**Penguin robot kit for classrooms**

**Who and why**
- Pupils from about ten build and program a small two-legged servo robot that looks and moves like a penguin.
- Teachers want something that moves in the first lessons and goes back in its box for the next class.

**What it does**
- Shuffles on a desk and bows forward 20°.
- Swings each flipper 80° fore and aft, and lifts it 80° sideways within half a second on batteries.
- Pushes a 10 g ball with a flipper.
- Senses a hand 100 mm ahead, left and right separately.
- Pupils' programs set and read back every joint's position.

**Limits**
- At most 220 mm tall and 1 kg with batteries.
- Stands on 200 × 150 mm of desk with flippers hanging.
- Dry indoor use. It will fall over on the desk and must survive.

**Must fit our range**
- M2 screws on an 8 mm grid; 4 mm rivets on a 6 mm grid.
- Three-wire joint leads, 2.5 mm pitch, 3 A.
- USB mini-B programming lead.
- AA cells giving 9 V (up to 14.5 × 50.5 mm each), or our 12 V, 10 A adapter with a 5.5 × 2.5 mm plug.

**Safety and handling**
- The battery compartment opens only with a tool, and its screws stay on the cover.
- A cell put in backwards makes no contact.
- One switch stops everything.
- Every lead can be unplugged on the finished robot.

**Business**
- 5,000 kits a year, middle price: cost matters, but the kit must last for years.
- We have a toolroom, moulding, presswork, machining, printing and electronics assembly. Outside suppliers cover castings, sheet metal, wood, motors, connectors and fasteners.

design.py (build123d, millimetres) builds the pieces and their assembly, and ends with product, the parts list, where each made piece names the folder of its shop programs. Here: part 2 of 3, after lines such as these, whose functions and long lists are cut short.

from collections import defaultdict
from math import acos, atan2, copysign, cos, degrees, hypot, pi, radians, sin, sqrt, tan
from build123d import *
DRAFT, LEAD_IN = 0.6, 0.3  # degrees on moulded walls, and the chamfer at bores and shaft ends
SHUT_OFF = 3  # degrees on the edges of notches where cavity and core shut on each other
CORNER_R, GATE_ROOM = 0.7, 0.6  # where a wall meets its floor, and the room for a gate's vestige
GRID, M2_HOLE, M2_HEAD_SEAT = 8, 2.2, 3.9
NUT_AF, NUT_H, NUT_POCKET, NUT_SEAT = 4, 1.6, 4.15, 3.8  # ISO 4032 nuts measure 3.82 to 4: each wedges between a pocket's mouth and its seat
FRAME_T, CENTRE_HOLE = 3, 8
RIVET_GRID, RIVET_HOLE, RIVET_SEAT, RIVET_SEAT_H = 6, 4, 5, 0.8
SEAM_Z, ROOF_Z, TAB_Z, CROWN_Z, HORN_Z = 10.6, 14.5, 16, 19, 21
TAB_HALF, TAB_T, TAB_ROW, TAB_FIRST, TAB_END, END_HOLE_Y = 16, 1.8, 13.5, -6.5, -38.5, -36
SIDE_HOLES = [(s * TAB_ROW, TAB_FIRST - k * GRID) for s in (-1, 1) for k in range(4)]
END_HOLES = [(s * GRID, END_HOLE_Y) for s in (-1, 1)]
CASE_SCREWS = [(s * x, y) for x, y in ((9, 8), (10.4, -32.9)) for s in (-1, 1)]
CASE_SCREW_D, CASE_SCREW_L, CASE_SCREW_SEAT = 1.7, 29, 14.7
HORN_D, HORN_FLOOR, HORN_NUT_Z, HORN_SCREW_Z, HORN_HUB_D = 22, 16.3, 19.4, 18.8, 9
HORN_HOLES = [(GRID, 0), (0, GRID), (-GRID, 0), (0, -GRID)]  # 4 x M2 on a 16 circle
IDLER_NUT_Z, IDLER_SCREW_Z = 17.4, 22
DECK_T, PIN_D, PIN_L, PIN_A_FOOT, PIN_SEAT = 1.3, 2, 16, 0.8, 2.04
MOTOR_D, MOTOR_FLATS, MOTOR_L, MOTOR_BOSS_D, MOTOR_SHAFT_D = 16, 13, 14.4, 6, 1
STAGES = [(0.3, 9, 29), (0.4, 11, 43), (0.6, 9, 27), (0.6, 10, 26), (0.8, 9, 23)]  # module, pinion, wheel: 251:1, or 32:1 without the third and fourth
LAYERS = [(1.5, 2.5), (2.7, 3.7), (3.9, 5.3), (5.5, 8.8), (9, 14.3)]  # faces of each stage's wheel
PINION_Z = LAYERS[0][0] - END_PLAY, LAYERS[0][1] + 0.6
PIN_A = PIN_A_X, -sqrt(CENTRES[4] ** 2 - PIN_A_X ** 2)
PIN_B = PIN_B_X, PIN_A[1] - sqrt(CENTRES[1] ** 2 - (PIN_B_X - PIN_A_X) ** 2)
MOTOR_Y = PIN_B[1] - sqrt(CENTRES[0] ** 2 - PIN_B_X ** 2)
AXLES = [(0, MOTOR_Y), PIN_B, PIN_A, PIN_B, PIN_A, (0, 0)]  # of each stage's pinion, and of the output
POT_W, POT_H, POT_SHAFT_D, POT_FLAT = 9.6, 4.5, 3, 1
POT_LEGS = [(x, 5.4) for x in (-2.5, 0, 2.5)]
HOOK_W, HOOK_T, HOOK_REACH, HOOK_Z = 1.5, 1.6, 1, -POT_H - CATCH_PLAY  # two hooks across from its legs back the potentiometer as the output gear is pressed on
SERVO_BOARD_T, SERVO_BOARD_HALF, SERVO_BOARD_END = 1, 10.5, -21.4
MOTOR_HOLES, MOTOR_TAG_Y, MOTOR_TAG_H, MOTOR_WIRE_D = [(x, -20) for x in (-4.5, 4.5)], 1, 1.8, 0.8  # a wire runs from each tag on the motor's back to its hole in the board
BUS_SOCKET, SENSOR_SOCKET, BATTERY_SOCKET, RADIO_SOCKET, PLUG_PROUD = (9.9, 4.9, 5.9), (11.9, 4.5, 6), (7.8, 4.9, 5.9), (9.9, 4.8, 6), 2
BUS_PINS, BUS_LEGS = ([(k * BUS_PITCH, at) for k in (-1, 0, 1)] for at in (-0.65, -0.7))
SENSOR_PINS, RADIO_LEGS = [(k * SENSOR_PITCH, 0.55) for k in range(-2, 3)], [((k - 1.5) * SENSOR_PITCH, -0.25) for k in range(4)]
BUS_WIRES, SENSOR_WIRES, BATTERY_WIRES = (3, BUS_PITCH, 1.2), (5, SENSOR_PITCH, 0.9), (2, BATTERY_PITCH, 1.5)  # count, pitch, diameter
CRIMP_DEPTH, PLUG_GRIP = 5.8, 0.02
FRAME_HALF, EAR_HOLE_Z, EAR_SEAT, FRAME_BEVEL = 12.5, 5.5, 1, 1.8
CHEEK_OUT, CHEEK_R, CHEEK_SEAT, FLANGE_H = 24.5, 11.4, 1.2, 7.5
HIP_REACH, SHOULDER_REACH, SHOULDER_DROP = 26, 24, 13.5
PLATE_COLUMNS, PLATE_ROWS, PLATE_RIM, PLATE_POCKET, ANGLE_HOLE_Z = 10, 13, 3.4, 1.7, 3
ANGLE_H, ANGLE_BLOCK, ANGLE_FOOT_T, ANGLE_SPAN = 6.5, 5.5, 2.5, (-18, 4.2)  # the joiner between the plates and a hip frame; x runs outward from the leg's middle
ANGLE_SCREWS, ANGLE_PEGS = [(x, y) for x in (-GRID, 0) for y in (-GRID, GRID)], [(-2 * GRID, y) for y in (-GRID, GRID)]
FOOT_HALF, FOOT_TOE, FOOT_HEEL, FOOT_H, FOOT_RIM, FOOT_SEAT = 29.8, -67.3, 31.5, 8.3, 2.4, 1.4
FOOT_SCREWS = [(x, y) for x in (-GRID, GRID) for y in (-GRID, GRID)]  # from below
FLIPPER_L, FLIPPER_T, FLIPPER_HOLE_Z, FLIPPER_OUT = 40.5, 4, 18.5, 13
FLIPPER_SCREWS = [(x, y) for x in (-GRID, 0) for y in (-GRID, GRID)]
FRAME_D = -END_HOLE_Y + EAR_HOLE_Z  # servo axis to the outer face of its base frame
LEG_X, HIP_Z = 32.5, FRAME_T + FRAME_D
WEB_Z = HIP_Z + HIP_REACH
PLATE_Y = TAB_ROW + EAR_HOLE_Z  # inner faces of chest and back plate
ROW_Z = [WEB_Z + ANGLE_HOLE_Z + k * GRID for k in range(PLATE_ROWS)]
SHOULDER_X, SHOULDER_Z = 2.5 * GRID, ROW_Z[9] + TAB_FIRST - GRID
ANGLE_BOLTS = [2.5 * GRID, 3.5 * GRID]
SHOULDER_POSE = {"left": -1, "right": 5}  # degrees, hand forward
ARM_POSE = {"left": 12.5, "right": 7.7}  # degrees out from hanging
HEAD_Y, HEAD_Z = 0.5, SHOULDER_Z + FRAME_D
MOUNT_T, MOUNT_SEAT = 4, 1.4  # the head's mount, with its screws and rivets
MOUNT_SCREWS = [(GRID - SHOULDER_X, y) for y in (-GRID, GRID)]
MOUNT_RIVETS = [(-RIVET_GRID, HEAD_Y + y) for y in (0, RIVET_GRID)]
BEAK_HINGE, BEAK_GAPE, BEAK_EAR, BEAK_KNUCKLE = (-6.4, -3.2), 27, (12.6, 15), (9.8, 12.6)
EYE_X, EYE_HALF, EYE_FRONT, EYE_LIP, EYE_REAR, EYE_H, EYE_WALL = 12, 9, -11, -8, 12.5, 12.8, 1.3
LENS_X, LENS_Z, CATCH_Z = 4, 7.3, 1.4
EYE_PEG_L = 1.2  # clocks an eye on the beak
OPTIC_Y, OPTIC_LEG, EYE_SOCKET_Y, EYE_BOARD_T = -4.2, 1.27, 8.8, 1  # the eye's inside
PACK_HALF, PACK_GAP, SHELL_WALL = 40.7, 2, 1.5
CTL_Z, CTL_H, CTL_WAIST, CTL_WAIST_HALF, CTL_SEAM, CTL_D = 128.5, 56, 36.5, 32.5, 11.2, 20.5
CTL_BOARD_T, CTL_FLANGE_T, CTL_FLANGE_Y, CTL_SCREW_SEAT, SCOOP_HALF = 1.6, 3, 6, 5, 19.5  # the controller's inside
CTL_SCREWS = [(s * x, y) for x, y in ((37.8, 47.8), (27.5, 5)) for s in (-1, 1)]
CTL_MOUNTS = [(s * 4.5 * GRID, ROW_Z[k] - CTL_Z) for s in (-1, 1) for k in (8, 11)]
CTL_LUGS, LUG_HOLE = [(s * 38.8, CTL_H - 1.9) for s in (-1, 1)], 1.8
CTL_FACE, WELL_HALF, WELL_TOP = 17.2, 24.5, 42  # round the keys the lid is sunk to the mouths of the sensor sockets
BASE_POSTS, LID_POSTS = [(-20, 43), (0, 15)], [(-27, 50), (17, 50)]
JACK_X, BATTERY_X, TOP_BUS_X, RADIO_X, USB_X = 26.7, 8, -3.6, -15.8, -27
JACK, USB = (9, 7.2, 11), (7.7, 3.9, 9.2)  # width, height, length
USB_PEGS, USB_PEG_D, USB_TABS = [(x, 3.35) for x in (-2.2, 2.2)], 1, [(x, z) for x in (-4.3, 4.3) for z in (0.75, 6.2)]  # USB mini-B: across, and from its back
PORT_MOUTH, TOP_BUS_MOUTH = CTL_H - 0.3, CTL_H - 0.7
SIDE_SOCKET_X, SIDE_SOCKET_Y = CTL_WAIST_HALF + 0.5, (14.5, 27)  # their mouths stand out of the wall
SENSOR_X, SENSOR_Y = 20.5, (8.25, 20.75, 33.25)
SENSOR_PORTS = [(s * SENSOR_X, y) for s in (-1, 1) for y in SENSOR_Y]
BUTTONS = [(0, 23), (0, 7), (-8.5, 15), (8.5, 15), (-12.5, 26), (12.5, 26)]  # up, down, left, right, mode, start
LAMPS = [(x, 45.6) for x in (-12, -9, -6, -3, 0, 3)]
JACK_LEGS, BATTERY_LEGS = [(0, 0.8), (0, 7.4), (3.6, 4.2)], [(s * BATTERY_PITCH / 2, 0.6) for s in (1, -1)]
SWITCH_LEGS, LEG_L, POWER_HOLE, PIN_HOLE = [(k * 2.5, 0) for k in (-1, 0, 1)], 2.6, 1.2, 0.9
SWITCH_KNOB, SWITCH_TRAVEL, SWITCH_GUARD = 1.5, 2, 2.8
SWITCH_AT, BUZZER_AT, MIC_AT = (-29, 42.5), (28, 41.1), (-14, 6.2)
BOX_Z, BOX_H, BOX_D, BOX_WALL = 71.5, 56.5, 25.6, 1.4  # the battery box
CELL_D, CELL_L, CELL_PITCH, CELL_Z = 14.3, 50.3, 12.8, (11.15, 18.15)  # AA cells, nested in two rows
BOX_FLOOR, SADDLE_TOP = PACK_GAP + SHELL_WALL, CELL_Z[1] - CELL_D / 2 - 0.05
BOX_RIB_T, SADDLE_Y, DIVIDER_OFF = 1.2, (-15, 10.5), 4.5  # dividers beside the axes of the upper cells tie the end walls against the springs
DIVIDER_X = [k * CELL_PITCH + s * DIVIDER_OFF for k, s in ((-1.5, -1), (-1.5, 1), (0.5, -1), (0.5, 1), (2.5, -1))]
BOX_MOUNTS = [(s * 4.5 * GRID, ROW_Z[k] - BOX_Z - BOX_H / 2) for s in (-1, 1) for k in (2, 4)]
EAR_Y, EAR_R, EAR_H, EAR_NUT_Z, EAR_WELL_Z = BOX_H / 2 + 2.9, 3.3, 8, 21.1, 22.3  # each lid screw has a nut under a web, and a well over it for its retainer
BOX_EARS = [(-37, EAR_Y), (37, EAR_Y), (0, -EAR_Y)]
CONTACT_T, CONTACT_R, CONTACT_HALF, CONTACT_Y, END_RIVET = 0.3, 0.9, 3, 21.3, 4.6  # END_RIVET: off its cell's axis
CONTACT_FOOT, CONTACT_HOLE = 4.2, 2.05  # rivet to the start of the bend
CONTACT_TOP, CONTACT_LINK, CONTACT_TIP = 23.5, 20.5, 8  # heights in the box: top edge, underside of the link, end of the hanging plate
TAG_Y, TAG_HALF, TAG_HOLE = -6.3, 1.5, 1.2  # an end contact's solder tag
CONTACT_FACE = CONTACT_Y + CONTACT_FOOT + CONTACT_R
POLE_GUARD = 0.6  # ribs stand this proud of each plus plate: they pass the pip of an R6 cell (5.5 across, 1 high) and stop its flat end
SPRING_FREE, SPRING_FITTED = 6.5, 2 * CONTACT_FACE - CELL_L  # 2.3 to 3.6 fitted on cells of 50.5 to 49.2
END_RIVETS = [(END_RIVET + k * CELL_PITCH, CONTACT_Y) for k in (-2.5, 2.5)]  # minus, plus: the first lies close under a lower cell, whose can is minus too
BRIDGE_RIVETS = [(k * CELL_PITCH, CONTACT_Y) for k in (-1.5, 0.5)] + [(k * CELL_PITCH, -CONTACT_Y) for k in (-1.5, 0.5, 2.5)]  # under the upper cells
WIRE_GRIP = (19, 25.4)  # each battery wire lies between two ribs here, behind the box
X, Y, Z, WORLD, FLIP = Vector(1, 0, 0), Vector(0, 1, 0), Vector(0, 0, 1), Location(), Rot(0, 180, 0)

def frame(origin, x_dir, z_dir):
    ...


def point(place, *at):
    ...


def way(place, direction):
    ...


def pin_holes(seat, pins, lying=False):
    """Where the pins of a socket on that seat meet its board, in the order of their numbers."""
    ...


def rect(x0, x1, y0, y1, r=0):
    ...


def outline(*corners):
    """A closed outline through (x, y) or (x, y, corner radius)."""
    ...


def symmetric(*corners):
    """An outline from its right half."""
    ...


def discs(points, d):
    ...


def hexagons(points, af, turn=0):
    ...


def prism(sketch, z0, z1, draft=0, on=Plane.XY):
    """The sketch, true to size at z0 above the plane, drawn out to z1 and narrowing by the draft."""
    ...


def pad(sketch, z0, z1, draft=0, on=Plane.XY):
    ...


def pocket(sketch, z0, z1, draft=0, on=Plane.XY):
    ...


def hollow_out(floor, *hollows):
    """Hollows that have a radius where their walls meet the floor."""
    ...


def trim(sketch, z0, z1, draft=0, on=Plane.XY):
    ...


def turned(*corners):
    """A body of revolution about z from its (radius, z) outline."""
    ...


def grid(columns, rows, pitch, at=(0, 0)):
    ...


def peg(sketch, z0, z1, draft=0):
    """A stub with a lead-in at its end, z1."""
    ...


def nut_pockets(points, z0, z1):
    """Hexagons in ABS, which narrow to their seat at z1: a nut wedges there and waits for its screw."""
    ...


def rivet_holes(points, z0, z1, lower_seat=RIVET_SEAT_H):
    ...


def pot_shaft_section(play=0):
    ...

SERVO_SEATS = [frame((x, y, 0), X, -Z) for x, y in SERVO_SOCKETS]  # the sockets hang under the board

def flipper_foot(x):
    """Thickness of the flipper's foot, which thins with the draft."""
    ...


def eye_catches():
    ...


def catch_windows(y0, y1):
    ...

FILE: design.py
def plug_notch():
    return prism(rect(-6.2, 6.2, EYE_SOCKET_Y - 2.4, EYE_REAR + 1), EYE_H, 7, SHUT_OFF)


def make_eye_shell():
    side, wall = lambda z: EYE_HALF - z * tan(radians(DRAFT)), EYE_WALL
    with BuildPart() as shell:
        pad(symmetric((EYE_HALF, 0), (side(10.3), 10.3, 1), (6.8, EYE_H, 1)), -EYE_LIP, -EYE_REAR, on=Plane.XZ)
        pad(symmetric((EYE_HALF, 0), (side(11.5), 11.5, 4)), -EYE_LIP, -EYE_FRONT, on=Plane.XZ)
        chamfer([e for e in shell.edges().group_by(Axis.Y)[0] if e.center().Z > 1], 0.8)
        room = prism(rect(wall - EYE_HALF, EYE_HALF - wall, EYE_FRONT + wall, EYE_REAR - wall), 0, EYE_H, DRAFT)
        add(room & prism(symmetric((9, 0), (9, 8.2), (6.2, EYE_H - wall)), -EYE_LIP - wall, -EYE_REAR, on=Plane.XZ), mode=Mode.SUBTRACT)
        add(room & prism(symmetric((9, 0), (9, 6.6), (5.4, 10.2)), -EYE_FRONT, -EYE_REAR, on=Plane.XZ), mode=Mode.SUBTRACT)
        pad(rect(-0.6, 0.6, EYE_FRONT + 1, -4.5), EYE_H - wall, FRAME_T + EYE_BOARD_T, DRAFT)  # light baffle, which holds the board down
        add(plug_notch(), mode=Mode.SUBTRACT)
        pocket(discs([(-LENS_X, LENS_Z), (LENS_X, LENS_Z)], 5.2), -EYE_FRONT, -EYE_FRONT - wall - 0.3, on=Plane.XZ)
        add(catch_windows(EYE_REAR, EYE_FRONT), mode=Mode.SUBTRACT)
    return shell.part


def make_eye_base():
    x, y0, y1 = EYE_HALF - EYE_WALL - 0.1, EYE_FRONT + EYE_WALL + 0.1, EYE_REAR - EYE_WALL - 0.1
    with BuildPart() as base:
        pad(rect(-x, x, y0, y1, 0.5), 0, FRAME_T)
        for x0, x1 in eye_catches():
            pad(outline((y0 - 0.45, CATCH_Z), (y1 + 0.45, CATCH_Z), (y1 + 0.45, CATCH_Z + 0.3), (y1, CATCH_Z + 1.2), (y0, CATCH_Z + 1.2), (y0 - 0.45, CATCH_Z + 0.3)), x0, x1, on=Plane.YZ)
        pad(discs([(0, -RIVET_GRID)], RIVET_HOLE - 0.06), 0, -EYE_PEG_L)
        rivet_holes([(0, 0), (0, RIVET_GRID)], 0, FRAME_T)
        for s in (-1, 1):
            pocket(rect(s * 3.7, s * (x - 1.2), y0 + 1.5, y1 - 1.5, 0.5), FRAME_T, 1.5)
        pocket(discs([(0, -RIVET_GRID)], 3.4), FRAME_T, 0.8)
        pocket(rect(-5.2, 5.2, EYE_SOCKET_Y - 1.2, y1 - 1, 0.5), FRAME_T, 1.1)  # clears the socket's pins
    return base.part


EYE_BOARD = [(7.4, EYE_FRONT + EYE_WALL + 0.3), (7.4, EYE_REAR - EYE_WALL - 0.2)]  # right half
EYE_SEAT = Pos(0, EYE_SOCKET_Y, EYE_BOARD_T)
EYE_HOLES = pin_holes(EYE_SEAT, SENSOR_PINS)


def make_eye_board():
    with BuildPart() as board:
        pad(symmetric(*EYE_BOARD), 0, EYE_BOARD_T)
        pocket(discs(EYE_HOLES, PIN_HOLE), 0, EYE_BOARD_T)
    return board.part


# ---------------------------------------------------------------- controller and battery box

def controller_outlines(inset=0):
    """The wide band with the ports, and the waist under it."""
    x, top, cut = PACK_HALF - inset, CTL_H - inset, 4.2 - 0.6 * inset
    return [symmetric((CTL_WAIST_HALF - 3, CTL_WAIST + inset), (x, CTL_WAIST + inset + 0.4, 1), (x, top - cut, 1.5), (x - cut, top, 1.5)),
            rect(inset - CTL_WAIST_HALF, CTL_WAIST_HALF - inset, inset, CTL_WAIST + 6, 3 - inset)]


def controller_body(z0, z1, inset=0, feature=pad):
    for sketch in controller_outlines(inset):
        feature(sketch, z0, z1, DRAFT)


def usb_window():
    """A notch in the base's rim, which a tongue of the lid closes; so are the side windows."""
    return prism(rect(USB_X - USB[0] / 2 - 0.15, USB_X + USB[0] / 2 + 0.15, CTL_SEAM - CTL_BOARD_T - USB[1] - 0.1, CTL_SEAM), 2 - CTL_H, -CTL_H - 1, on=Plane.XZ)


def side_windows(side):
    half, sill = BUS_SOCKET[0] / 2 + 0.2, CTL_SEAM - CTL_BOARD_T - BUS_SOCKET[1] - 0.2
    return [prism(rect(y - half, y + half, sill, CTL_SEAM), side * (CTL_WAIST_HALF - 2), side * (CTL_WAIST_HALF + 1), on=Plane.YZ) for y in SIDE_SOCKET_Y]


def key_well(grow=0):
    return symmetric((45, -5), (45, CTL_WAIST + 0.9 + grow), (WELL_HALF + grow, CTL_WAIST + 0.9 + grow), (WELL_HALF + grow, WELL_TOP + grow, 1 + grow))


def scoop(k):
    """Section of the slope under the top ports, k further in."""
    return outline((CTL_H - 9.5 - k, 0), (CTL_H + 0.5 - k, 10), (CTL_H + 3, 10), (CTL_H + 3, 0))


def make_controller_base():
    board_z, floor = CTL_SEAM - CTL_BOARD_T, PACK_GAP + SHELL_WALL
    with BuildPart() as base:
        controller_body(CTL_SEAM, 0)
        hollow_out(floor, *(prism(sketch, CTL_SEAM, floor, DRAFT) for sketch in controller_outlines(SHELL_WALL)))
        for s in (-1, 1):  # mounting flanges and corner lugs
            pad(outline((s * 31, 0), (s * 40.55, 0), (s * 40.55, CTL_FLANGE_T - 0.05), (s * 31, CTL_FLANGE_T + 0.05)), -CTL_FLANGE_Y, -CTL_WAIST - 2, on=Plane.XZ)
            pad(outline((s * 40.56, 50), (s * 40.56, CTL_H - 0.14, 1.8), (s * 35, CTL_H - 0.14)), 0, CTL_FLANGE_T)
        pocket(symmetric((33.7, -1), (33.7, 4.5), (31.2, 4.5), (31.2, CTL_WAIST), (33.7, CTL_WAIST + 3), (33.7, 43.6), (42, 43.6), (42, 45), (36, 45), (33.7, 50), (33.7, CTL_H - 1.6), (SCOOP_HALF - 1, CTL_H - 1.6)), 0, PACK_GAP)  # clears the screw heads and battery wires
        add(prism(scoop(1.4 * SHELL_WALL), -SCOOP_HALF - SHELL_WALL, SCOOP_HALF + SHELL_WALL, on=Plane.YZ) & prism(rect(-SCOOP_HALF - 1.5, SCOOP_HALF + 1.5, 30, CTL_H - 0.5), PACK_GAP, board_z, DRAFT))
        add(prism(scoop(0), -21, 21, on=Plane.YZ) & prism(rect(-SCOOP_HALF, SCOOP_HALF, 30, 60), 0, 10, DRAFT), mode=Mode.SUBTRACT)
        pad(discs(CTL_SCREWS[:2], 5.2), PACK_GAP, CTL_SEAM, DRAFT)
        pad(discs(CTL_SCREWS[2:], 5.6), PACK_GAP, board_z, DRAFT)
        pad(discs(BASE_POSTS, 2.4), floor, board_z, DRAFT)
        pocket(discs(CTL_SCREWS, 2.1), CTL_SEAM, CTL_SCREW_SEAT, DRAFT)
        pocket(discs(CTL_SCREWS, 3.5), 0, CTL_SCREW_SEAT, DRAFT)
        pocket(discs(CTL_MOUNTS, M2_HOLE) + discs(CTL_LUGS, LUG_HOLE), 0, CTL_FLANGE_T + 0.1)
        pocket(rect(30.4, 33.2, 51.2, 53.6, 0.3), PACK_GAP, floor)  # vent behind the jack
        add([usb_window(), *side_windows(1), *side_windows(-1)], mode=Mode.SUBTRACT)
    return base.part


def port_notches():
    ports = [(JACK_X, JACK[0] + 1, JACK[1] + 0.2), (BATTERY_X, BATTERY_SOCKET[0] + 1, 7), (TOP_BUS_X, 11.4, 6.8), (RADIO_X, RADIO_SOCKET[0] + 0.9, 6.8)]  # place, width at the seam, height
    return [prism(rect(x - width / 2, x + width / 2, CTL_H - 2.5, CTL_H + 1), CTL_SEAM, CTL_SEAM + height, SHUT_OFF) for x, width, height in ports]


def make_controller_lid():
    roof, low_roof, tongue_z = CTL_D - SHELL_WALL, CTL_FACE - SHELL_WALL, CTL_SEAM - CTL_BOARD_T + 0.1
    with BuildPart() as lid:
        controller_body(CTL_SEAM, CTL_D)
        fillet(lid.edges().group_by(Axis.Z)[-1], 0.85)
        pocket(key_well(), CTL_D, CTL_FACE, 1)
        controller_body(CTL_SEAM, low_roof, SHELL_WALL, pocket)
        add(prism(controller_outlines(SHELL_WALL)[0], CTL_SEAM, roof, DRAFT) - prism(key_well(SHELL_WALL), roof, low_roof, 1), mode=Mode.SUBTRACT)
        pad(discs(CTL_SCREWS[:2], 4.2) + discs(LID_POSTS, 2.4), roof + 0.3, CTL_SEAM, DRAFT)
        pad(discs(CTL_SCREWS[2:], 4.2), low_roof + 0.3, CTL_SEAM, DRAFT)
        pocket(discs(CTL_SCREWS, 0.8 * CASE_SCREW_D), CTL_SEAM, CTL_SEAM + 4.8)
        add(port_notches(), mode=Mode.SUBTRACT)
        pad(rect(USB_X - USB[0] / 2 - 0.05, USB_X + USB[0] / 2 + 0.05, CTL_H - SHELL_WALL, CTL_H), CTL_SEAM, tongue_z)
        half, wide = SENSOR_SOCKET[0] / 2 + 0.2, SENSOR_SOCKET[1] / 2 + 0.2
        for s in (-1, 1):
            for y in SIDE_SOCKET_Y:
                pad(rect(s * (CTL_WAIST_HALF - SHELL_WALL), s * CTL_WAIST_HALF, y - BUS_SOCKET[0] / 2 - 0.1, y + BUS_SOCKET[0] / 2 + 0.1), CTL_SEAM, tongue_z)
            pocket(rect(s * SENSOR_X - wide, s * SENSOR_X + wide, SENSOR_Y[0] - half, SENSOR_Y[-1] + half), low_roof, CTL_FACE)
            pad(Pos(*SWITCH_AT) * rect(-3.8, 3.8, s * 2.8, s * 4.2, 0.5), CTL_D, CTL_D + SWITCH_GUARD, 2)  # guards the knob in a fall
        pocket(discs(BUTTONS, 6.3) + discs([MIC_AT], 1.6), low_roof, CTL_FACE)
        pocket(discs(LAMPS, 1.6) + discs(grid(2, 2, 2, BUZZER_AT), 1.2), roof, CTL_D)
        x, y = (SWITCH_KNOB + SWITCH_TRAVEL) / 2 + 0.6, SWITCH_KNOB / 2 + 0.6
        pocket(Pos(*SWITCH_AT) * rect(-x, x, -y, y), roof, CTL_D)
    return lid.part


CTL_BOARD = [(28.7, 1.8), (30.7, 3.8), (30.7, CTL_WAIST + 1.8), (34.8, CTL_WAIST + 1.8), (34.8, CTL_H - 1.8)]  # right half


def top_seat(x, mouth, size):
    """A socket that lies on the board and looks out of the controller's top."""
    return frame((x, mouth - size[2], CTL_BOARD_T + size[1] / 2), -X, Y)


# Seats of the sockets on the board, and the holes that follow from them
JACK_SEAT, BATTERY_SEAT = top_seat(JACK_X, PORT_MOUTH, JACK), top_seat(BATTERY_X, PORT_MOUTH, BATTERY_SOCKET)
RADIO_SEAT, USB_SEAT = top_seat(RADIO_X, TOP_BUS_MOUTH, RADIO_SOCKET), frame((USB_X, PORT_MOUTH - USB[2], -USB[1] / 2), X, Y)
BUS_SEATS = [frame((-s * (SIDE_SOCKET_X - BUS_SOCKET[2]), y, -BUS_SOCKET[1] / 2), Y * s, X * -s) for s in (1, -1) for y in SIDE_SOCKET_Y] + [top_seat(TOP_BUS_X, TOP_BUS_MOUTH, BUS_SOCKET)]
SENSOR_SEATS = [Pos(x, y, CTL_BOARD_T) * Rot(0, 0, -90) for x, y in SENSOR_PORTS]
JACK_HOLES, BATTERY_HOLES, RADIO_HOLES, USB_HOLES = (pin_holes(*socket, True) for socket in ((JACK_SEAT, JACK_LEGS), (BATTERY_SEAT, BATTERY_LEGS), (RADIO_SEAT, RADIO_LEGS), (USB_SEAT, USB_PEGS)))
BUS_HOLES, SENSOR_HOLES = [pin_holes(seat, BUS_LEGS, True) for seat in BUS_SEATS], [pin_holes(seat, SENSOR_PINS) for seat in SENSOR_SEATS]
SWITCH_HOLES = [(SWITCH_AT[0] + x, SWITCH_AT[1] + y) for x, y in SWITCH_LEGS]


def make_controller_board():
    with BuildPart() as board:
        pad(symmetric(*CTL_BOARD), 0, CTL_BOARD_T)
        pocket(discs(CTL_SCREWS[2:], 2), 0, CTL_BOARD_T)
        pocket(discs(JACK_HOLES + BATTERY_HOLES, POWER_HOLE), 0, CTL_BOARD_T)
        pocket(discs(USB_HOLES, USB_PEG_D), 0, CTL_BOARD_T)
        pocket(discs(sum(BUS_HOLES + SENSOR_HOLES, RADIO_HOLES + SWITCH_HOLES), PIN_HOLE), 0, CTL_BOARD_T)
    return board.part


def cell_places():
    return [((k - 2.5) * CELL_PITCH, CELL_Z[k % 2]) for k in range(6)]


def box_outline(inset=0):
    return rect(inset - PACK_HALF - 0.1, PACK_HALF + 0.1 - inset, inset - BOX_H / 2, BOX_H / 2 - inset, 2.4 - inset)


def box_ears(z0, z1, draft=0):
    for x, y in BOX_EARS:
        pad(rect(x - EAR_R, x + EAR_R, y - copysign(6, y), y + copysign(EAR_R, y), 2.5), z0, z1, draft)


def make_battery_box():
    with BuildPart() as box:
        pad(box_outline(), BOX_D, PACK_GAP, DRAFT)
        box_ears(BOX_D, BOX_D - EAR_H, DRAFT)
        dividers = [rect(x - BOX_RIB_T / 2, x + BOX_RIB_T / 2, -BOX_H / 2, BOX_H / 2) for x in DIVIDER_X]
        saddles = [rect(-PACK_HALF, PACK_HALF, y - BOX_RIB_T / 2, y + BOX_RIB_T / 2) for y in SADDLE_Y]
        room = prism(box_outline(BOX_WALL - 0.1), BOX_D, BOX_FLOOR, DRAFT) - [prism(rib, BOX_FLOOR, SADDLE_TOP, DRAFT) for rib in dividers + saddles]
        roots = room.edges().filter_by_position(Axis.Z, BOX_FLOOR - 0.01, SADDLE_TOP - 1)
        add(room.fillet(CORNER_R, roots).solids(), mode=Mode.SUBTRACT)
        pocket(discs(cell_places()[::2], CELL_D + 0.3), -CONTACT_Y, CONTACT_Y, on=Plane.XZ)  # beds of the lower cells
        for s in (-1, 1):  # rails that stand on the back plate
            pad(rect(s * 39, s * 40.5, 2.6 - BOX_H / 2, BOX_H / 2 - 2.6, 0.5), PACK_GAP + 0.5, 0)
        pad(discs(BOX_MOUNTS, 6.6), PACK_GAP, 0)
        x, y = WIRE_GRIP
        for s, side in grid(2, 2, 2):
            pad(rect(s * (x - 2), s * (x + 2), y + side * BATTERY_WIRES[2] / 2, y + side * (BATTERY_WIRES[2] / 2 + 1)), PACK_GAP + 0.5, 0.1)
        for k, (x, z) in enumerate(cell_places()):
            plus = -(-1) ** k
            for s in (-1, 1):  # pole guards
                guard = rect(x + s * (CONTACT_HALF + 0.15), x + s * (CONTACT_HALF + 1.45), plus * (CONTACT_FACE - POLE_GUARD - 0.1), plus * (BOX_H / 2 - 0.5))
                pad(guard, BOX_FLOOR, min(z + 3, CONTACT_LINK - 0.3), 0.5)
            mark = rect(-1.5, 1.5, -0.4, 0.4)  # signs of the poles
            pad(Pos(x, plus * 6) * (mark + Rot(0, 0, 90) * mark) + Pos(x, -plus * 6) * mark, BOX_FLOOR, BOX_FLOOR + 0.25)
        for x, y in END_RIVETS:  # a window under each solder tag keeps the iron off the plastic
            pocket(rect(x - 6, x + END_EDGE, y + TAG_Y - 2.4, y + TAG_Y + 2.4, 1), PACK_GAP, BOX_FLOOR + 1)
        pocket(discs(BOX_MOUNTS, M2_HOLE) + discs(END_RIVETS + BRIDGE_RIVETS, CONTACT_HOLE), 0, BOX_FLOOR)
        pocket(discs(BOX_MOUNTS, M2_HEAD_SEAT), BOX_FLOOR, PACK_GAP)
        pocket(discs(BOX_EARS, 4.5), BOX_D, EAR_WELL_Z, DRAFT)
        pocket(discs(BOX_EARS, M2_HOLE), EAR_WELL_Z, EAR_NUT_Z)
        pocket(hexagons(BOX_EARS, NUT_POCKET + 0.2), BOX_D - EAR_H, EAR_NUT_Z - NUT_H, 3)
        nut_pockets(BOX_EARS, EAR_NUT_Z - NUT_H, EAR_NUT_Z)
    return box.part


def make_battery_lid():
    with BuildPart() as lid:
        pad(box_outline(), 0, SHELL_WALL)
        box_ears(0, SHELL_WALL)
        for x, z in cell_places()[::2]:  # each rib holds a lower cell down, and its low ends locate the lid between the walls
            depth, end = BOX_D - z - CELL_D / 2 - 0.15, BOX_H / 2 - BOX_WALL
            rib = prism(rect(x - 0.7, x + 0.7, -BOX_H, BOX_H), 0, -depth, DRAFT)
            add(rib & prism(symmetric((end, 0), (end, -1.5), (21, -1.5, CORNER_R), (20.9, -depth)), -PACK_HALF, PACK_HALF, on=Plane.YZ))
            roots = lid.edges().filter_by(Axis.Y).filter_by_position(Axis.Z, -0.01, 0.01).filter_by_position(Axis.X, x - 1, x + 1)
            fillet(roots, CORNER_R)
        pocket(discs(BOX_EARS, M2_HOLE), 0, SHELL_WALL)
    return lid.part


# Contacts, about their rivet: the corners of the foot, and of the upright as (x, height in the box), which the box's end wall backs.
# A bridge's foot lies under the upper cell, and its second plate hangs from a link, so that no strip lies under the can of a lower cell.
BEND_TOP = BOX_FLOOR + CONTACT_T + CONTACT_R
BRIDGE_FOOT = [(-CONTACT_HALF, CONTACT_FOOT), (-CONTACT_HALF, -CONTACT_HALF), (CONTACT_HALF, -CONTACT_HALF), (CONTACT_HALF, CONTACT_FOOT)]
BRIDGE_PLATE = [(CONTACT_HALF, BEND_TOP), (CONTACT_HALF, CONTACT_LINK), (CELL_PITCH - CONTACT_HALF, CONTACT_LINK), (CELL_PITCH - CONTACT_HALF, CONTACT_TIP),
                (CELL_PITCH + CONTACT_HALF, CONTACT_TIP), (CELL_PITCH + CONTACT_HALF, CONTACT_TOP), (-CONTACT_HALF, CONTACT_TOP), (-CONTACT_HALF, BEND_TOP)]
END_LEFT, END_RIGHT, END_EDGE = -END_RIVET - CONTACT_HALF, CONTACT_HALF - END_RIVET, 1.9
END_FOOT = [(END_LEFT, CONTACT_FOOT), (END_LEFT, -CONTACT_HALF), (-TAG_HALF, -CONTACT_HALF), (-TAG_HALF, TAG_Y - TAG_HALF), (TAG_HALF, TAG_Y - TAG_HALF), (TAG_HALF, -CONTACT_HALF),
            (END_EDGE, -CONTACT_HALF), (END_EDGE, CONTACT_HALF), (END_RIGHT, CONTACT_HALF), (END_RIGHT, CONTACT_FOOT)]
END_PLATE = [(END_RIGHT, BEND_TOP), (END_RIGHT, CELL_Z[1] + CONTACT_HALF), (END_LEFT, CELL_Z[1] + CONTACT_HALF), (END_LEFT, BEND_TOP)]


def contact(foot, plate):
    face, centre = CONTACT_FOOT + CONTACT_R, (CONTACT_FOOT, CONTACT_T + CONTACT_R)
    pad(outline(*foot), 0, CONTACT_T)
    bend = (discs([centre], 2 * (CONTACT_R + CONTACT_T)) - discs([centre], 2 * CONTACT_R)) & rect(centre[0], face + 1, -1, centre[1])
    pad(bend, foot[0][0], foot[-1][0], on=Plane.YZ)
    pad(Pos(0, -BOX_FLOOR) * outline(*plate), -face, -face - CONTACT_T, on=Plane.XZ)
    pocket(discs([(0, 0)], CONTACT_HOLE), 0, CONTACT_T)


def make_bridge_contact():
    with BuildPart() as strip:
        contact(BRIDGE_FOOT, BRIDGE_PLATE)
    return strip.part


def make_end_contact():
    """Serves as plus and as minus; the wire is soldered to its tag."""
    with BuildPart() as strip:
        contact(END_FOOT, END_PLATE)
        pocket(discs([(0, TAG_Y)], TAG_HOLE), 0, CONTACT_T)
    return strip.part


# ---------------------------------------------------------------- bought parts

def screw(d, length, head_d, head_h, point=0.12):
    """A pan head with a cross recess; point: the tip's taper, in diameters."""
    r = d / 2
    with BuildPart() as part:
        turned((0, -length), (r * (0.76 if point < 0.3 else 0.2), -length), (r, point * d - length), (r, 0), (head_d / 2, 0), (head_d / 2, 0.5 * head_h), (0.33 * head_d, head_h), (0, head_h))
        for turn in (0, 90):
            pocket(symmetric((0.08 * head_d, 0.25 * head_h), (0.3 * head_d, head_h)), -0.06 * head_d, 0.06 * head_d, on=Plane.XZ.rotated((0, 0, turn)))
    return part.part


def nut(d, af, h):
    with BuildPart() as part:
        pad(hexagons([(0, 0)], af), 0, h)
        pocket(discs([(0, 0)], d), 0, h)
    return part.part


def make_gear_pin():
    r = PIN_D / 2
    with BuildPart() as pin:
        turned((0, 0), (r - 0.2, 0), (r, 0.2), (r, PIN_L - 0.2), (r - 0.2, PIN_L), (0, PIN_L))
    return pin.part

def make_motor():
    shaft = MOTOR_SHAFT_D / 2 + 0.02
    with BuildPart() as motor:
        turned((0, -MOTOR_L - 1.4), (2, -MOTOR_L - 1.4), (2, -MOTOR_L), (MOTOR_D / 2, -MOTOR_L), (MOTOR_D / 2, 0, 0.5), (MOTOR_BOSS_D / 2, 0), (MOTOR_BOSS_D / 2, 1), (MOTOR_BOSS_D / 2 - 0.2, 1.2), (shaft, 1.2),
               (shaft, -1.4), (5.2, -1.4), (5.2, 1.4 - MOTOR_L), (shaft, 1.4 - MOTOR_L), (shaft, -MOTOR_L - 0.9), (0, -MOTOR_L - 0.9))
        trim(rect(-MOTOR_D, MOTOR_D, -MOTOR_FLATS / 2, MOTOR_FLATS / 2), -20, 5)
        for x, _ in MOTOR_HOLES:  # solder tags
            pad(rect(x - 0.8, x + 0.8, MOTOR_TAG_Y - 0.3, MOTOR_TAG_Y), -MOTOR_L, -MOTOR_L - MOTOR_TAG_H)
    return motor.part


def make_motor_rotor():
    r = MOTOR_SHAFT_D / 2
    with BuildPart() as rotor:
        turned((0, -MOTOR_L - 0.8), (r, -MOTOR_L - 0.8), (r, 1.5 - MOTOR_L), (4.9, 1.5 - MOTOR_L), (4.9, -1.5), (r, -1.5), (r, 1.3), (r + 0.025, PINION_Z[0]), (r + 0.025, PINION_Z[1]), (0, PINION_Z[1]))
    return rotor.part


def make_potentiometer():
    with BuildPart() as pot:
        pad(rect(-POT_W / 2, POT_W / 2, -POT_W / 2, POT_W / 2, 0.6), 0, -POT_H)
        pocket(discs([(0, 0)], POT_SHAFT_D + 0.06), 0, -1.2)
        pocket(discs([(0, 0)], 7), -1.2, -3.2)
        for x, y in POT_LEGS:
            pad(rect(x - 0.4, x + 0.4, 4, y + 0.4), -3.8, -POT_H)
        pad(discs(POT_LEGS, 0.7), -POT_H, -SEAM_Z - 0.8)
    return pot.part


def make_potentiometer_shaft():
    with BuildPart() as shaft:
        pad(discs([(0, 0)], 6.8), -3.15, -1.25)
        pad(discs([(0, 0)], POT_SHAFT_D), -1.25, 0.1)
        peg(pot_shaft_section(), 0.1, 7)
    return shaft.part


def plug_section(size, grip=0):
    """Keyed by a rib on one side."""
    x, y = size[0] / 2 - 0.7 + grip, size[1] / 2 - 0.7
    return outline((-x, -y), (x, -y), (x, y), (0.8, y), (0.8, y + 0.3), (-0.8, y + 0.3), (-0.8, y), (-x, y))


def socket(size, pins=(), legs=(), tail=0, hole=PIN_HOLE):
    """Its mouth looks up from z = its height. An upright one has pins below, one that lies has legs toward -y."""
    with BuildPart() as part:
        pad(rect(-size[0] / 2, size[0] / 2, -size[1] / 2, size[1] / 2), -tail, size[2])
        pocket(plug_section(size), size[2], 1.2)
        if pins:
            pad(discs(pins, hole - 0.2), 0, -LEG_L)
        if legs:
            pad(discs(legs, hole - 0.2), size[1] / 2, size[1] / 2 + LEG_L, on=Plane.XZ)
    return part.part


def plug(size, wires):
    """Each wire is crimped to a contact at the bottom of its hole; fingers grip the collar."""
    (count, pitch, d), top = wires, size[2] + PLUG_PROUD
    with BuildPart() as part:
        pad(plug_section(size, PLUG_GRIP), 1.2, top)
        pad(rect(0.2 - size[0] / 2, size[0] / 2 - 0.2, 0.2 - size[1] / 2, size[1] / 2 - 0.2), top - 0.9, top)
        pocket(discs(grid(count, 1, pitch), d + 0.5), top, top - CRIMP_DEPTH)
    return part.part


def make_dc_jack():
    """For a 5.5 x 2.5 barrel plug."""
    with BuildPart() as jack:
        pad(rect(-JACK[0] / 2, JACK[0] / 2, -JACK[1] / 2, JACK[1] / 2), 0, JACK[2])
        pocket(discs([(0, 0)], 6), JACK[2], 1.5)
        pad(discs([(0, 0)], 2.5), 1.5, JACK[2] - 2)
        pad(discs(JACK_LEGS, POWER_HOLE - 0.2), JACK[1] / 2, JACK[1] / 2 + LEG_L, on=Plane.XZ)
    return jack.part


def make_usb_socket():
    """For a USB mini-B plug. Two pegs and the shell's four soldered tabs take the plug's push."""
    with BuildPart() as usb:
        pad(rect(-USB[0] / 2, USB[0] / 2, -USB[1] / 2, USB[1] / 2, 0.4), 0, USB[2])
        pocket(rect(-3.45, 3.45, -1.55, 1.55), USB[2], 2)
        pad(rect(-2.5, 2.5, -0.2, 0.9), 2, USB[2] - 1)
        pad(discs(USB_PEGS, USB_PEG_D - 0.2), USB[1] / 2, USB[1] / 2 + 1, on=Plane.XZ)
        for x, z in USB_TABS:
            pad(rect(x - 0.7, x + 0.7, z - 0.5, z + 0.5), USB[1] / 2 - 0.3, USB[1] / 2, on=Plane.XZ)
    return usb.part


def make_key_switch():
    with BuildPart() as switch:
        pad(rect(-3, 3, -3, 3), 0, 3.6)
        turned((0, 3.6), (1.7, 3.6), (1.7, 4.2), (2.9, 4.2), (2.9, 7, 0.6), (0, 7))
    return switch.part


def make_power_switch():
    """Drawn switched on."""
    with BuildPart() as switch:
        pad(rect(-4.3, 4.3, -1.85, 1.85), 0, 3.6)
        pad(rect((SWITCH_TRAVEL - SWITCH_KNOB) / 2, (SWITCH_TRAVEL + SWITCH_KNOB) / 2, -SWITCH_KNOB / 2, SWITCH_KNOB / 2), 3.6, 11.6)
        pad(discs(SWITCH_LEGS, PIN_HOLE - 0.2), 0, -LEG_L)
    return switch.part


def make_optic():
    """A 3 mm emitter or phototransistor that looks along -y, its legs bent down to the board."""
    height = LENS_Z - FRAME_T - EYE_BOARD_T
    with BuildPart() as optic:
        revolve(Pos(0, 0, height) * outline((0, 0), (1.9, 0), (1.9, -1), (1.5, -1), (1.5, -5.2, 1.45), (0, -5.2)), Axis((0, 0, height), (0, 1, 0)))
        for x in (-OPTIC_LEG, OPTIC_LEG):
            pad(outline((0, height + 0.25), (1.5, height + 0.25), (1.5, 0.4), (2.8, 0.4), (2.8, 0), (1, 0), (1, height - 0.25), (0, height - 0.25)), x - 0.25, x + 0.25, on=Plane.YZ)
    return optic.part


def make_cell():
    r = CELL_D / 2
    with BuildPart() as cell:
        turned((0, 0), (r - 0.4, 0), (r, 0.5), (r, 48.6), (r - 0.4, 49.1), (2.55, 49.1), (2.55, CELL_L), (0, CELL_L))
    return cell.part


def make_cell_spring():
    with BuildPart() as spring:
        turned((2.5, 0), (3, 0), (3, 0.5), (2, SPRING_FITTED), (1.5, SPRING_FITTED), (1.5, SPRING_FITTED - 0.5))
    return spring.part


def make_retainer():
    """Grips the thread of a lid screw, which then stays in the lid."""
    with BuildPart() as washer:
        pad(discs([(0, 0)], 4) - discs([(0, 0)], 2), 0, 0.5)
    return washer.part


def make_contact_rivet():
    grip = SHELL_WALL + CONTACT_T
    with BuildPart() as rivet:
        turned((0, 1.2), (0.9, 1), (1.75, 0), (1, 0), (1, -grip), (1.75, -grip), (0.9, -grip - 1), (0, -grip - 1.2))
    return rivet.part


# ---------------------------------------------------------------- where each copy sits, and the order of assembly

places, bodies, order, joins = defaultdict(list), defaultdict(list, {"left leg": []}), [], []
joints, couples, drives, tools, outlets, motor_wires, last_plugs = [], [], [], [], {}, [], []
SIDES = {"left": 1, "right": -1}
TORSO = "torso"


def listed(vector):
    return [round(v, 4) + 0.0 for v in vector]


def fit(piece, place, body):
    places[piece].append(place)
    bodies[body].append(name := f"{piece}-{len(places[piece])}")
    return name


def step(copies, direction=None, travel=30):
    return {"put": [copies] if isinstance(copies, str) else copies, **({"from": listed(direction), "travel": travel} if direction else {})}


def group(name, steps):
    order.append({"group": name, "steps": steps})
    return "@" + name


def screws(piece, place, points, z, body):
    """Screws whose heads bear at z of that place and look along its +z."""
    return step([fit(piece, place * Pos(x, y, z), body) for x, y in points], way(place, Z), 35)


def nuts(place, points, z, body, into, turn=0):
    """M2 nuts that stand on z of that place, wedged into their pockets."""
    names = [fit("Nut M2", place * Pos(x, y, z) * Rot(0, 0, turn), body) for x, y in points]
    joins.extend([name, into, "press"] for name in names)
    return names


def soldered(piece, place, board, direction, body=TORSO):
    joins.append([name := fit(piece, place, body), board, "solder"])
    return name, step(name, direction, 15)


def plug_in(piece, size, place, into, lead, body=TORSO):
    joins.append([name := fit(piece, place, body), into, "press"])  # a plug is held by the friction of its contacts and a ramp
    outlets[lead] = body, place * Pos(0, 0, size[2] + PLUG_PROUD)
    return step(name, way(place, Z), 6.5)


ACROSS = frame((0, 0, 0), Z, Y)  # a frame's axes in its servo's: x along the output, z from the end tabs toward it
SLOW_TRAIN = [("Fourth gear", 4), ("Third gear", 3), ("Second gear", 2), ("First gear", 1), ("Pinion", 0)]  # from the output back, each with its pinion's stage
FAST_TRAIN = [("Fast gear", 4), ("First gear", 1), ("Pinion", 0)]


def servo(joint, case, angle, on_case, on_horn, sense, train, holes, leads):
    """A whole servo. angle: its horn's, about its z; sense: how that turns as the joint does; holes: the tabs that get nuts."""
    up, output = way(case, Z), case * Rot(0, 0, angle)
    wheel = driven = fit("Output gear", output, on_horn)
    gears, drive, turn = [], joint, angle
    for piece, stage in train:
        ratio = -STAGES[stage][2] / STAGES[stage][1]
        turn, name = turn * ratio, f"{joint} {piece.lower()}"
        place = case * Pos(*AXLES[stage]) * Rot(0, 0, turn)
        gears.insert(0, fit(piece, place, name))
        joints.append({"name": name, "type": "hinge", "on": on_case, "moves": name, "at": listed(point(place, 0, 0, LAYERS[stage][0])), "axis": listed(up)})
        couples.append({"follows": name, "drive": drive, "ratio": ratio * (sense if drive == joint else 1), "between": [gears[0], driven]})
        drive, driven = name, gears[0]
    motor, rotor = fit("Motor", case * Pos(0, MOTOR_Y), on_case), fit("Motor rotor", place, drive)
    pot, wiper = fit("Potentiometer", case, on_case), fit("Potentiometer shaft", output, on_horn)
    middle, cover, rear = fit("Middle case", case, on_case), fit("Gear cover", case, on_case), fit("Rear cover", case * FLIP, on_case)
    board, bush, horn = fit("Servo board", case * Pos(0, 0, -SEAM_Z), on_case), fit("Output bush", case, on_case), fit("Horn", output, on_horn)
    pins = [fit("Gear pin", case * Pos(*at, z), on_case) for at, z in ((PIN_A, PIN_A_FOOT), (PIN_B, 0))]
    spacer = [fit("Gear spacer", case * Pos(*PIN_B), on_case)] if train is FAST_TRAIN else []
    idler_nut = fit("Nut M3", case * Pos(0, 0, -IDLER_NUT_Z), on_case)
    horn_nuts = [nuts(output * FLIP, [(-x, y)], -HORN_NUT_Z, on_horn, horn, 90 * k + 30)[0] for k, (x, y) in enumerate(HORN_HOLES)]
    seats = [case * Pos(0, 0, -SEAM_Z) * seat for seat in SERVO_SEATS]
    sockets = [soldered("Bus socket", seat, board, -up, on_case) for seat in seats]
    joins.extend([[gears[0], rotor, "press"], [idler_nut, rear, "press"], [wiper, wheel, "press"], [pot, board, "solder"]])
    for x, y in MOTOR_HOLES:  # both ends are soldered from the rear, before that cover goes on
        level, bend = 0.6 - MOTOR_L - MOTOR_TAG_H, 2.5
        run = [((x, MOTOR_Y + MOTOR_TAG_Y, level), Y), ((x, y - bend, level), Y), ((x, y, level + bend), Z), ((x, y, SERVO_BOARD_T / 2 - SEAM_Z), Z)]
        motor_wires.append({"d": MOTOR_WIRE_D, "finish": "black rubber", "through": [[on_case, listed(point(case, *at)), listed(way(case, heading))] for at, heading in run]})
    steps = [step(middle),
             step(group(f"{joint} motor", [step([motor, rotor]), step(gears[0], up, 5)]), -up, 20),
             {"put": [pot, wiper], "path": [listed(way(case, Y) * (HOOK_REACH + 0.1)), listed(up * -22)]},
             step(group(f"{joint} board", [step(board), *(s for _, s in sockets)]), -up, 10),
             step(group(f"{joint} rear cover", [step(rear), step(idler_nut, up, 14)]), -up, 12),
             step(pins, up, 15), *(step(gear, up, 18) for gear in gears[1:] + spacer + [wheel, bush]), step(cover, up, 12),
             screws("Case screw", case, CASE_SCREWS, CASE_SCREW_SEAT, on_case),
             step(group(f"{joint} horn", [step(horn), step(horn_nuts, -up, 8)]), up, 10),
             screws("Horn screw", output, [(0, 0)], HORN_SCREW_Z, on_horn)]
    for row, out in (([h for h in holes if h in END_HOLES], -Y), *(([h for h in holes if h[0] == s * TAB_ROW], X * s) for s in (-1, 1))):
        if row:
            steps.append(step([n for z, tab in ((TAB_Z - TAB_T - NUT_H, cover), (TAB_T - TAB_Z, rear)) for n in nuts(case, row, z, on_case, tab, 90 * abs(out.Y))], way(case, out), 8))
    plugs = [plug_in("Bus plug", BUS_SOCKET, seat, name, lead, on_case) for seat, (name, _), lead in zip(seats, sockets, leads) if lead]
    (steps if on_case == TORSO else last_plugs).extend(plugs)  # the shoulders' before the torso is closed, the hips' and arms' on the finished robot
    # Rated is a fifth of stall; the fast servo's board holds it to 54 rpm.
    # The ratings are those on the 12 V adapter; on six cells they fall to three quarters
    drives.append({"joint": joint, "by": [motor, rotor], "brake": False, **({"rated": 0.3, "peak": 1.5, "speed": 354} if train is SLOW_TRAIN else {"rated": 0.04, "peak": 0.2, "speed": 324})})
    return group(f"{joint} servo", steps)


def framed(piece, place, nut_holes, body):
    """A base or side frame with nuts in its pockets."""
    name = fit(piece, place, body)
    return group(name, [step(name), step(nuts(place, nut_holes, FRAME_T - NUT_H, body, name), way(place, Z), 10)])


def ear_screws(place, body):
    ears = [(s * GRID, EAR_HOLE_Z) for s in (-1, 1)]
    return [screws("Screw M2x6", place * frame((0, 0, 0), Y * s, X * s), ears, CROWN_Z - EAR_SEAT, body) for s in (-1, 1)]


def hinge_fasteners(output, case, on_horn, on_case, open_side):
    """Four screws from one cheek into the horn; washer, bush and screw at the other."""
    back = case * FLIP
    return [screws("Screw M2x6", output, HORN_HOLES, CHEEK_OUT - CHEEK_SEAT, on_horn),
            step(fit("Idler washer", back, on_case), open_side, 25), step(fit("Idler bush", back, on_case), way(back, Z), 10),
            screws("Idler screw", back, [(0, 0)], IDLER_SCREW_Z, on_case)]


def leg(side):
    s, body = SIDES[side], f"{side} leg"
    case, sole = frame((s * LEG_X, 0, HIP_Z), Y * s, X * s), Pos(s * LEG_X, 0, 0)
    base, hip, joiner = case * Pos(0, -FRAME_D) * ACROSS, case * ACROSS, frame((s * LEG_X, 0, WEB_Z), X * s, Z)
    # A leg swings through the whole range. With both feet down the robot tips at 22 degrees backward, so its stored motions lean back 18 at most.
    joints.append({"name": f"{side} hip", "type": "hinge", "on": body if s > 0 else TORSO, "moves": TORSO if s > 0 else body, "at": listed(case.position), "axis": [s, 0, 0], "range": [-45, 45]})
    drive = servo(f"{side} hip", case, 0, body, TORSO, s, SLOW_TRAIN, END_HOLES, (f"{body} in", f"{body} out")[::s])
    fork = fit("Hip frame", hip, TORSO)
    fork = group(fork, [step(fork), step(nuts(joiner, ANGLE_SCREWS, -FRAME_T, TORSO, fork), -Z, 10)])
    steps = [step(framed("Base frame", base, FOOT_SCREWS, body)), step(drive, Z, 15), *ear_screws(base, body),
             step(fit("Foot", sole, body), -Z, 15), screws("Screw M2x5", sole * FLIP, FOOT_SCREWS, -FOOT_SEAT, body), step(fork, Z, 45)]
    steps += hinge_fasteners(case, case, TORSO, body, -Y)
    angle = fit("Hip angle", joiner, TORSO)
    steps += [step(angle, Z, 10), screws("Screw M2x6", joiner, ANGLE_SCREWS, ANGLE_FOOT_T, TORSO)]
    for y in (-1, 1):
        face = frame((0, y * PLATE_Y, WEB_Z), Z, Y * -y)
        steps.append(step(nuts(face, [(ANGLE_HOLE_Z, -y * s * x) for x in ANGLE_BOLTS], 1.8, TORSO, angle), Z, 10))
    return group(body, steps)


def shoulder_and_arm(side):
    s, upper, arm = SIDES[side], f"{side} shoulder", f"{side} arm"
    case = frame((s * SHOULDER_X, 0, SHOULDER_Z), Y * -s, X * s)
    swing = Pos(0, 0, SHOULDER_Z) * Rot(-SHOULDER_POSE[side], 0, 0)
    axis = (s * (SHOULDER_X + HORN_Z + SHOULDER_REACH), 0, -SHOULDER_DROP)
    fork, output = swing * frame(axis, Y * -s, X * -s), swing * frame(axis, X, -Y)
    arm_case = output * Rot(0, 0, s * ARM_POSE[side])
    joints.append({"name": upper, "type": "hinge", "on": TORSO, "moves": upper, "at": listed(point(case, 0, 0, HORN_Z)), "axis": [-1, 0, 0], "range": [a - SHOULDER_POSE[side] for a in (-90, 90)]})
    joints.append({"name": arm, "type": "hinge", "on": upper, "moves": arm, "at": listed(output.position), "axis": listed(way(output, Z * s)), "range": [a - ARM_POSE[side] for a in (0, 90)]})
    tabs = [h for h in SIDE_HOLES if h[1] in (TAB_FIRST, TAB_FIRST - 2 * GRID)] + END_HOLES * (side == "right")
    steps = [step(servo(upper, case, -s * SHOULDER_POSE[side], TORSO, upper, -s, FAST_TRAIN, tabs, (None, upper)))]
    for x in (-1, 1):
        place = case * frame((x * PLATE_Y, TAB_FIRST - GRID, 0), Z, X * -x)
        steps += [step(framed("Side frame", place, FOOT_SCREWS, TORSO), way(place, -Z), 15), *ear_screws(place, TORSO)]
    if side == "right":  # this servo carries the head
        place = case * Pos(0, -FRAME_D) * ACROSS
        steps += [step(framed("Base frame", place, [(-GRID, y) for y in (-GRID, GRID)], TORSO), Z, 15), *ear_screws(place, TORSO)]
    steps += [step(fit("Shoulder frame", fork, upper), X * s, 10),
              screws("Screw M2x5", fork * Pos(0, SHOULDER_DROP) * FLIP, HORN_HOLES, FRAME_T - NUT_H - SHOULDER_REACH, upper)]
    shoulder = group(upper, steps)
    base = arm_case * Pos(0, -FRAME_D) * ACROSS * Rot(0, 0, 90 - 90 * s)
    blade, up = base * Rot(0, 0, 90), way(base, Z)
    drive = servo(arm, arm_case, -s * ARM_POSE[side], arm, upper, -s, SLOW_TRAIN, END_HOLES, (arm, None)[::s])
    limb = group(arm, [step(fit("Flipper", blade, arm)), step(framed("Base frame", base, [(-y, x) for x, y in FLIPPER_SCREWS], arm), up, 10),
                       *(screws("Screw M2x6", blade * FLIP, [(-x, y)], flipper_foot(x), arm) for x, y in FLIPPER_SCREWS), step(drive, up, 15), *ear_screws(base, arm)])
    # The flippers hold nothing and have no rated load; this is a small ball that they push
    tools.append({"on": f"Flipper-{len(places['Flipper'])}", "at": listed(point(blade, FLIPPER_OUT - FLIPPER_T / 2, 0, -FLIPPER_L)), "payload_kg": 0.01})
    return shoulder, [step(limb, way(output, X * s - Y).normalized(), 60), *hinge_fasteners(output, arm_case, upper, arm, X * s)]


def rivets(seats, through):
    """Sleeves that snap through two plates, and the pins that lock them."""
    steps = []
    for seat, (near, far) in zip(seats, through):
        sleeve, pin = fit("Rivet sleeve", seat, TORSO), fit("Rivet pin", seat, TORSO)
        joins.extend([[sleeve, near, "press"], [sleeve, far, "snap"], [pin, sleeve, "clamp"]])
        steps += [step(sleeve, way(seat, Z), 8), step(pin, way(seat, Z), 8)]
    return steps


def eye(side, place):
    shell, base, board = fit("Eye shell", place, TORSO), fit("Eye base", place, TORSO), fit("Eye board", place * Pos(0, 0, FRAME_T), TORSO)
    top = place * Pos(0, 0, FRAME_T + EYE_BOARD_T)
    optics = [soldered(piece, top * Pos(x, OPTIC_Y), board, Z)[1] for piece, x in (("Infrared emitter", -LENS_X), ("Phototransistor", LENS_X))]
    port, solder = soldered("Sensor socket", seat := place * Pos(0, 0, FRAME_T) * EYE_SEAT, board, Z)
    joins.append([base, shell, "snap"])
    steps = [step(shell), step(group(f"{side} eye board", [step(board), *optics, solder]), -Z, 15), step(base, -Z, 8), plug_in("Sensor plug", SENSOR_SOCKET, seat, port, f"{side} eye")]
    return base, group(f"{side} eye", steps)


def head():
    level = [HEAD_Z + MOUNT_T + k * FRAME_T for k in range(4)]
    row = HEAD_Y - 3 * RIVET_GRID
    mount, plate = fit("Head mount", Pos(0, 0, HEAD_Z), TORSO), fit("Head plate", Pos(0, HEAD_Y, level[0]), TORSO)
    bracket, upper = fit("Head bracket", Pos(0, row + RIVET_GRID, level[1]), TORSO), fit("Upper beak", Pos(0, row, level[2]), TORSO)
    hinge = Pos(0, row + BEAK_HINGE[0], level[2] + BEAK_HINGE[1])
    lower, steps = fit("Lower beak", hinge * Rot(BEAK_GAPE, 0, 0), TORSO), [step(upper)]
    for side, s in SIDES.items():
        base, unit = eye(side, Pos(s * EYE_X, row, level[3]))
        steps += [step(unit, Z, 10), *rivets([Pos(s * EYE_X, row, level[2]) * FLIP], [(upper, base)])]
    carrier = group("head carrier", [step(plate), step(bracket, Z, 10), *rivets([Pos(x, y, level[2]) for x in (-EYE_X, EYE_X) for y in (HEAD_Y - RIVET_GRID, HEAD_Y)], [(bracket, plate)] * 4)])
    steps += [step(carrier, -Z, 12), *rivets([Pos(x, y, level[1]) * FLIP for x in (-RIVET_GRID, RIVET_GRID) for y in (row, row + RIVET_GRID)], [(bracket, upper)] * 4),
              step(lower, -Z, 15), *rivets([hinge * frame((s * BEAK_EAR[1], 0, 0), Y, X * s) for s in (-1, 1)], [(upper, lower)] * 2)]
    return [step(mount, Z, 10), screws("Screw M2x6", WORLD, MOUNT_SCREWS, HEAD_Z + MOUNT_T - MOUNT_SEAT, TORSO), step(group("head", steps), (Z - Y).normalized(), 25),
            *rivets([Pos(x, y, level[1]) for x, y in MOUNT_RIVETS], [(plate, mount)] * 2)]


BACK = frame((0, PLATE_Y + FRAME_T, 0), -X, Y)  # the back plate's outer face
CONTROLLER, BOX = BACK * Pos(0, CTL_Z), BACK * Pos(0, BOX_Z + BOX_H / 2)


def controller():
    under = CONTROLLER * Pos(0, 0, CTL_SEAM - CTL_BOARD_T)
    base, lid, board = fit("Controller base", CONTROLLER, TORSO), fit("Controller lid", CONTROLLER, TORSO), fit("Controller board", under, TORSO)
    steps, plugs = [step(board)], []
    bus, sensor = ("Bus plug", BUS_SOCKET), ("Sensor plug", SENSOR_SOCKET)
    bus_leads, eye_leads = [f"{side} {limb} port" for side in SIDES for limb in ("leg", "arm")] + [None], [None, None, "left eye port", None, None, "right eye port"]
    parts = [("USB socket", USB_SEAT, None, None), ("DC jack", JACK_SEAT, None, None), ("Radio socket", RADIO_SEAT, None, None),
             ("Battery socket", BATTERY_SEAT, ("Battery plug", BATTERY_SOCKET), "battery"), ("Power switch", Pos(*SWITCH_AT, CTL_BOARD_T), None, None),
             *(("Angled bus socket", seat, bus, lead) for seat, lead in zip(BUS_SEATS, bus_leads)),
             *(("Sensor socket", seat, sensor, lead) for seat, lead in zip(SENSOR_SEATS, eye_leads)),
             *(("Key switch", Pos(*at, CTL_BOARD_T), None, None) for at in BUTTONS)]
    for piece, seat, mate, lead in parts:
        port, solder = soldered(piece, under * seat, board, Y if seat.position.Z > 0 else -Y)
        steps.append(solder)
        if lead:
            plugs.append(plug_in(*mate, under * seat, port, lead))
    unit = group("controller", [step(base), step(group("controller board", steps), Y, 15), step(lid, Y, 15), screws("Shell screw", CONTROLLER * FLIP, CTL_SCREWS, -CTL_SCREW_SEAT, TORSO)])
    return [step(unit, Y, 20), screws("Screw M2x6", CONTROLLER, CTL_MOUNTS, CTL_FLANGE_T, TORSO), *plugs]


def battery():
    box = fit("Battery box", BOX, TORSO)
    steps = [step(box), step(nuts(BOX, BOX_EARS, EAR_NUT_Z - NUT_H, TORSO, box), -Y, 8)]
    # Each contact with the place of its spring, at the minus end of a cell
    strips = [("End contact", END_RIVETS[0], (-END_RIVET, CELL_Z[0])), ("End contact", END_RIVETS[1], None),
              *(("Bridge contact", at, (0, CELL_Z[1]) if at[1] < 0 else (CELL_PITCH, CELL_Z[0])) for at in BRIDGE_RIVETS)]
    for piece, (x, y), minus in strips:
        place = BOX * Pos(x, y, BOX_FLOOR) * Rot(0, 0, 180 * (y < 0))
        strip = fit(piece, place, TORSO)
        if minus:
            spring, solder = soldered("Cell spring", place * frame((minus[0], CONTACT_FACE - CONTACT_Y, minus[1] - BOX_FLOOR), X, -Y), strip, way(place, -Y))
            strip = group(spring, [step(strip), solder])
        steps += [step(strip, Y, 25), step(fit("Contact rivet", place * Pos(0, 0, CONTACT_T), TORSO), Y, 25)]
    cells = [fit("Cell", BOX * frame((x, (-1) ** k * (CELL_L - CONTACT_FACE), z), X, Y * -(-1) ** k), TORSO) for k, (x, z) in enumerate(cell_places())]
    return [step(group("battery box", steps), Y, 15), screws("Screw M2x6", BOX, BOX_MOUNTS, PACK_GAP, TORSO), step(cells[::2], Y, 25), step(cells[1::2], Y, 20),
            step([fit("Retainer", BOX * Pos(*at, EAR_WELL_Z), TORSO) for at in BOX_EARS], Y, 8),
            step(fit("Battery lid", BOX * Pos(0, 0, BOX_D), TORSO), Y, 12), screws("Lid screw", BOX, BOX_EARS, BOX_D + SHELL_WALL, TORSO)]


def robot():
    front, pocket_z = frame((0, -PLATE_Y, 0), X, -Y), FRAME_T - PLATE_POCKET
    rear = Pos(0, 2 * PLATE_Y + FRAME_T, 0) * front
    shoulder_holes = [(s * SHOULDER_X + x, ROW_Z[9] + z) for s in (-1, 1) for x, z in FOOT_SCREWS]
    hip_holes = [(s * x, ROW_Z[0]) for s in (-1, 1) for x in ANGLE_BOLTS]
    pack_holes = [(x, y + CTL_Z) for x, y in CTL_MOUNTS] + [(x, y + BOX_Z + BOX_H / 2) for x, y in BOX_MOUNTS]
    guide = front * Pos(-GRID / 2, ROW_Z[3]) * FLIP * Rot(0, 0, 90)  # the side frame that four nuts in the chest hold
    legs, arms = [leg(side) for side in SIDES], [shoulder_and_arm(side) for side in SIDES]
    chest_plate, back_plate = (fit("Perforated plate", place * Pos(0, ROW_Z[6]), TORSO) for place in (front, rear))
    chest = group("chest", [step(chest_plate),
                            step(nuts(front, [(x - GRID / 2, ROW_Z[3] + z) for x, z in FOOT_SCREWS], pocket_z, TORSO, chest_plate), -Y, 8),
                            step(fit("Side frame", guide, TORSO), Y, 10), screws("Screw M2x5", guide, FOOT_SCREWS, FRAME_T - NUT_H, TORSO)])
    steps = [step(back_plate), step(nuts(rear, pack_holes, pocket_z, TORSO, back_plate), -Y, 8),
             *(step(shoulder, -Y, 60) for shoulder, _ in arms), screws("Screw M2x6", BACK, shoulder_holes, 0, TORSO),
             *(step(unit, -Y, 70) for unit in legs), screws("Screw M2x8", BACK, hip_holes, 0, TORSO),
             step(chest, -Y, 60), screws("Screw M2x5", front, shoulder_holes, pocket_z, TORSO), screws("Black screw M2x6", front, hip_holes, pocket_z, TORSO),
             *(s for _, arm in arms for s in arm), *battery(), *controller(), *head(), *last_plugs]
    order.extend(steps)
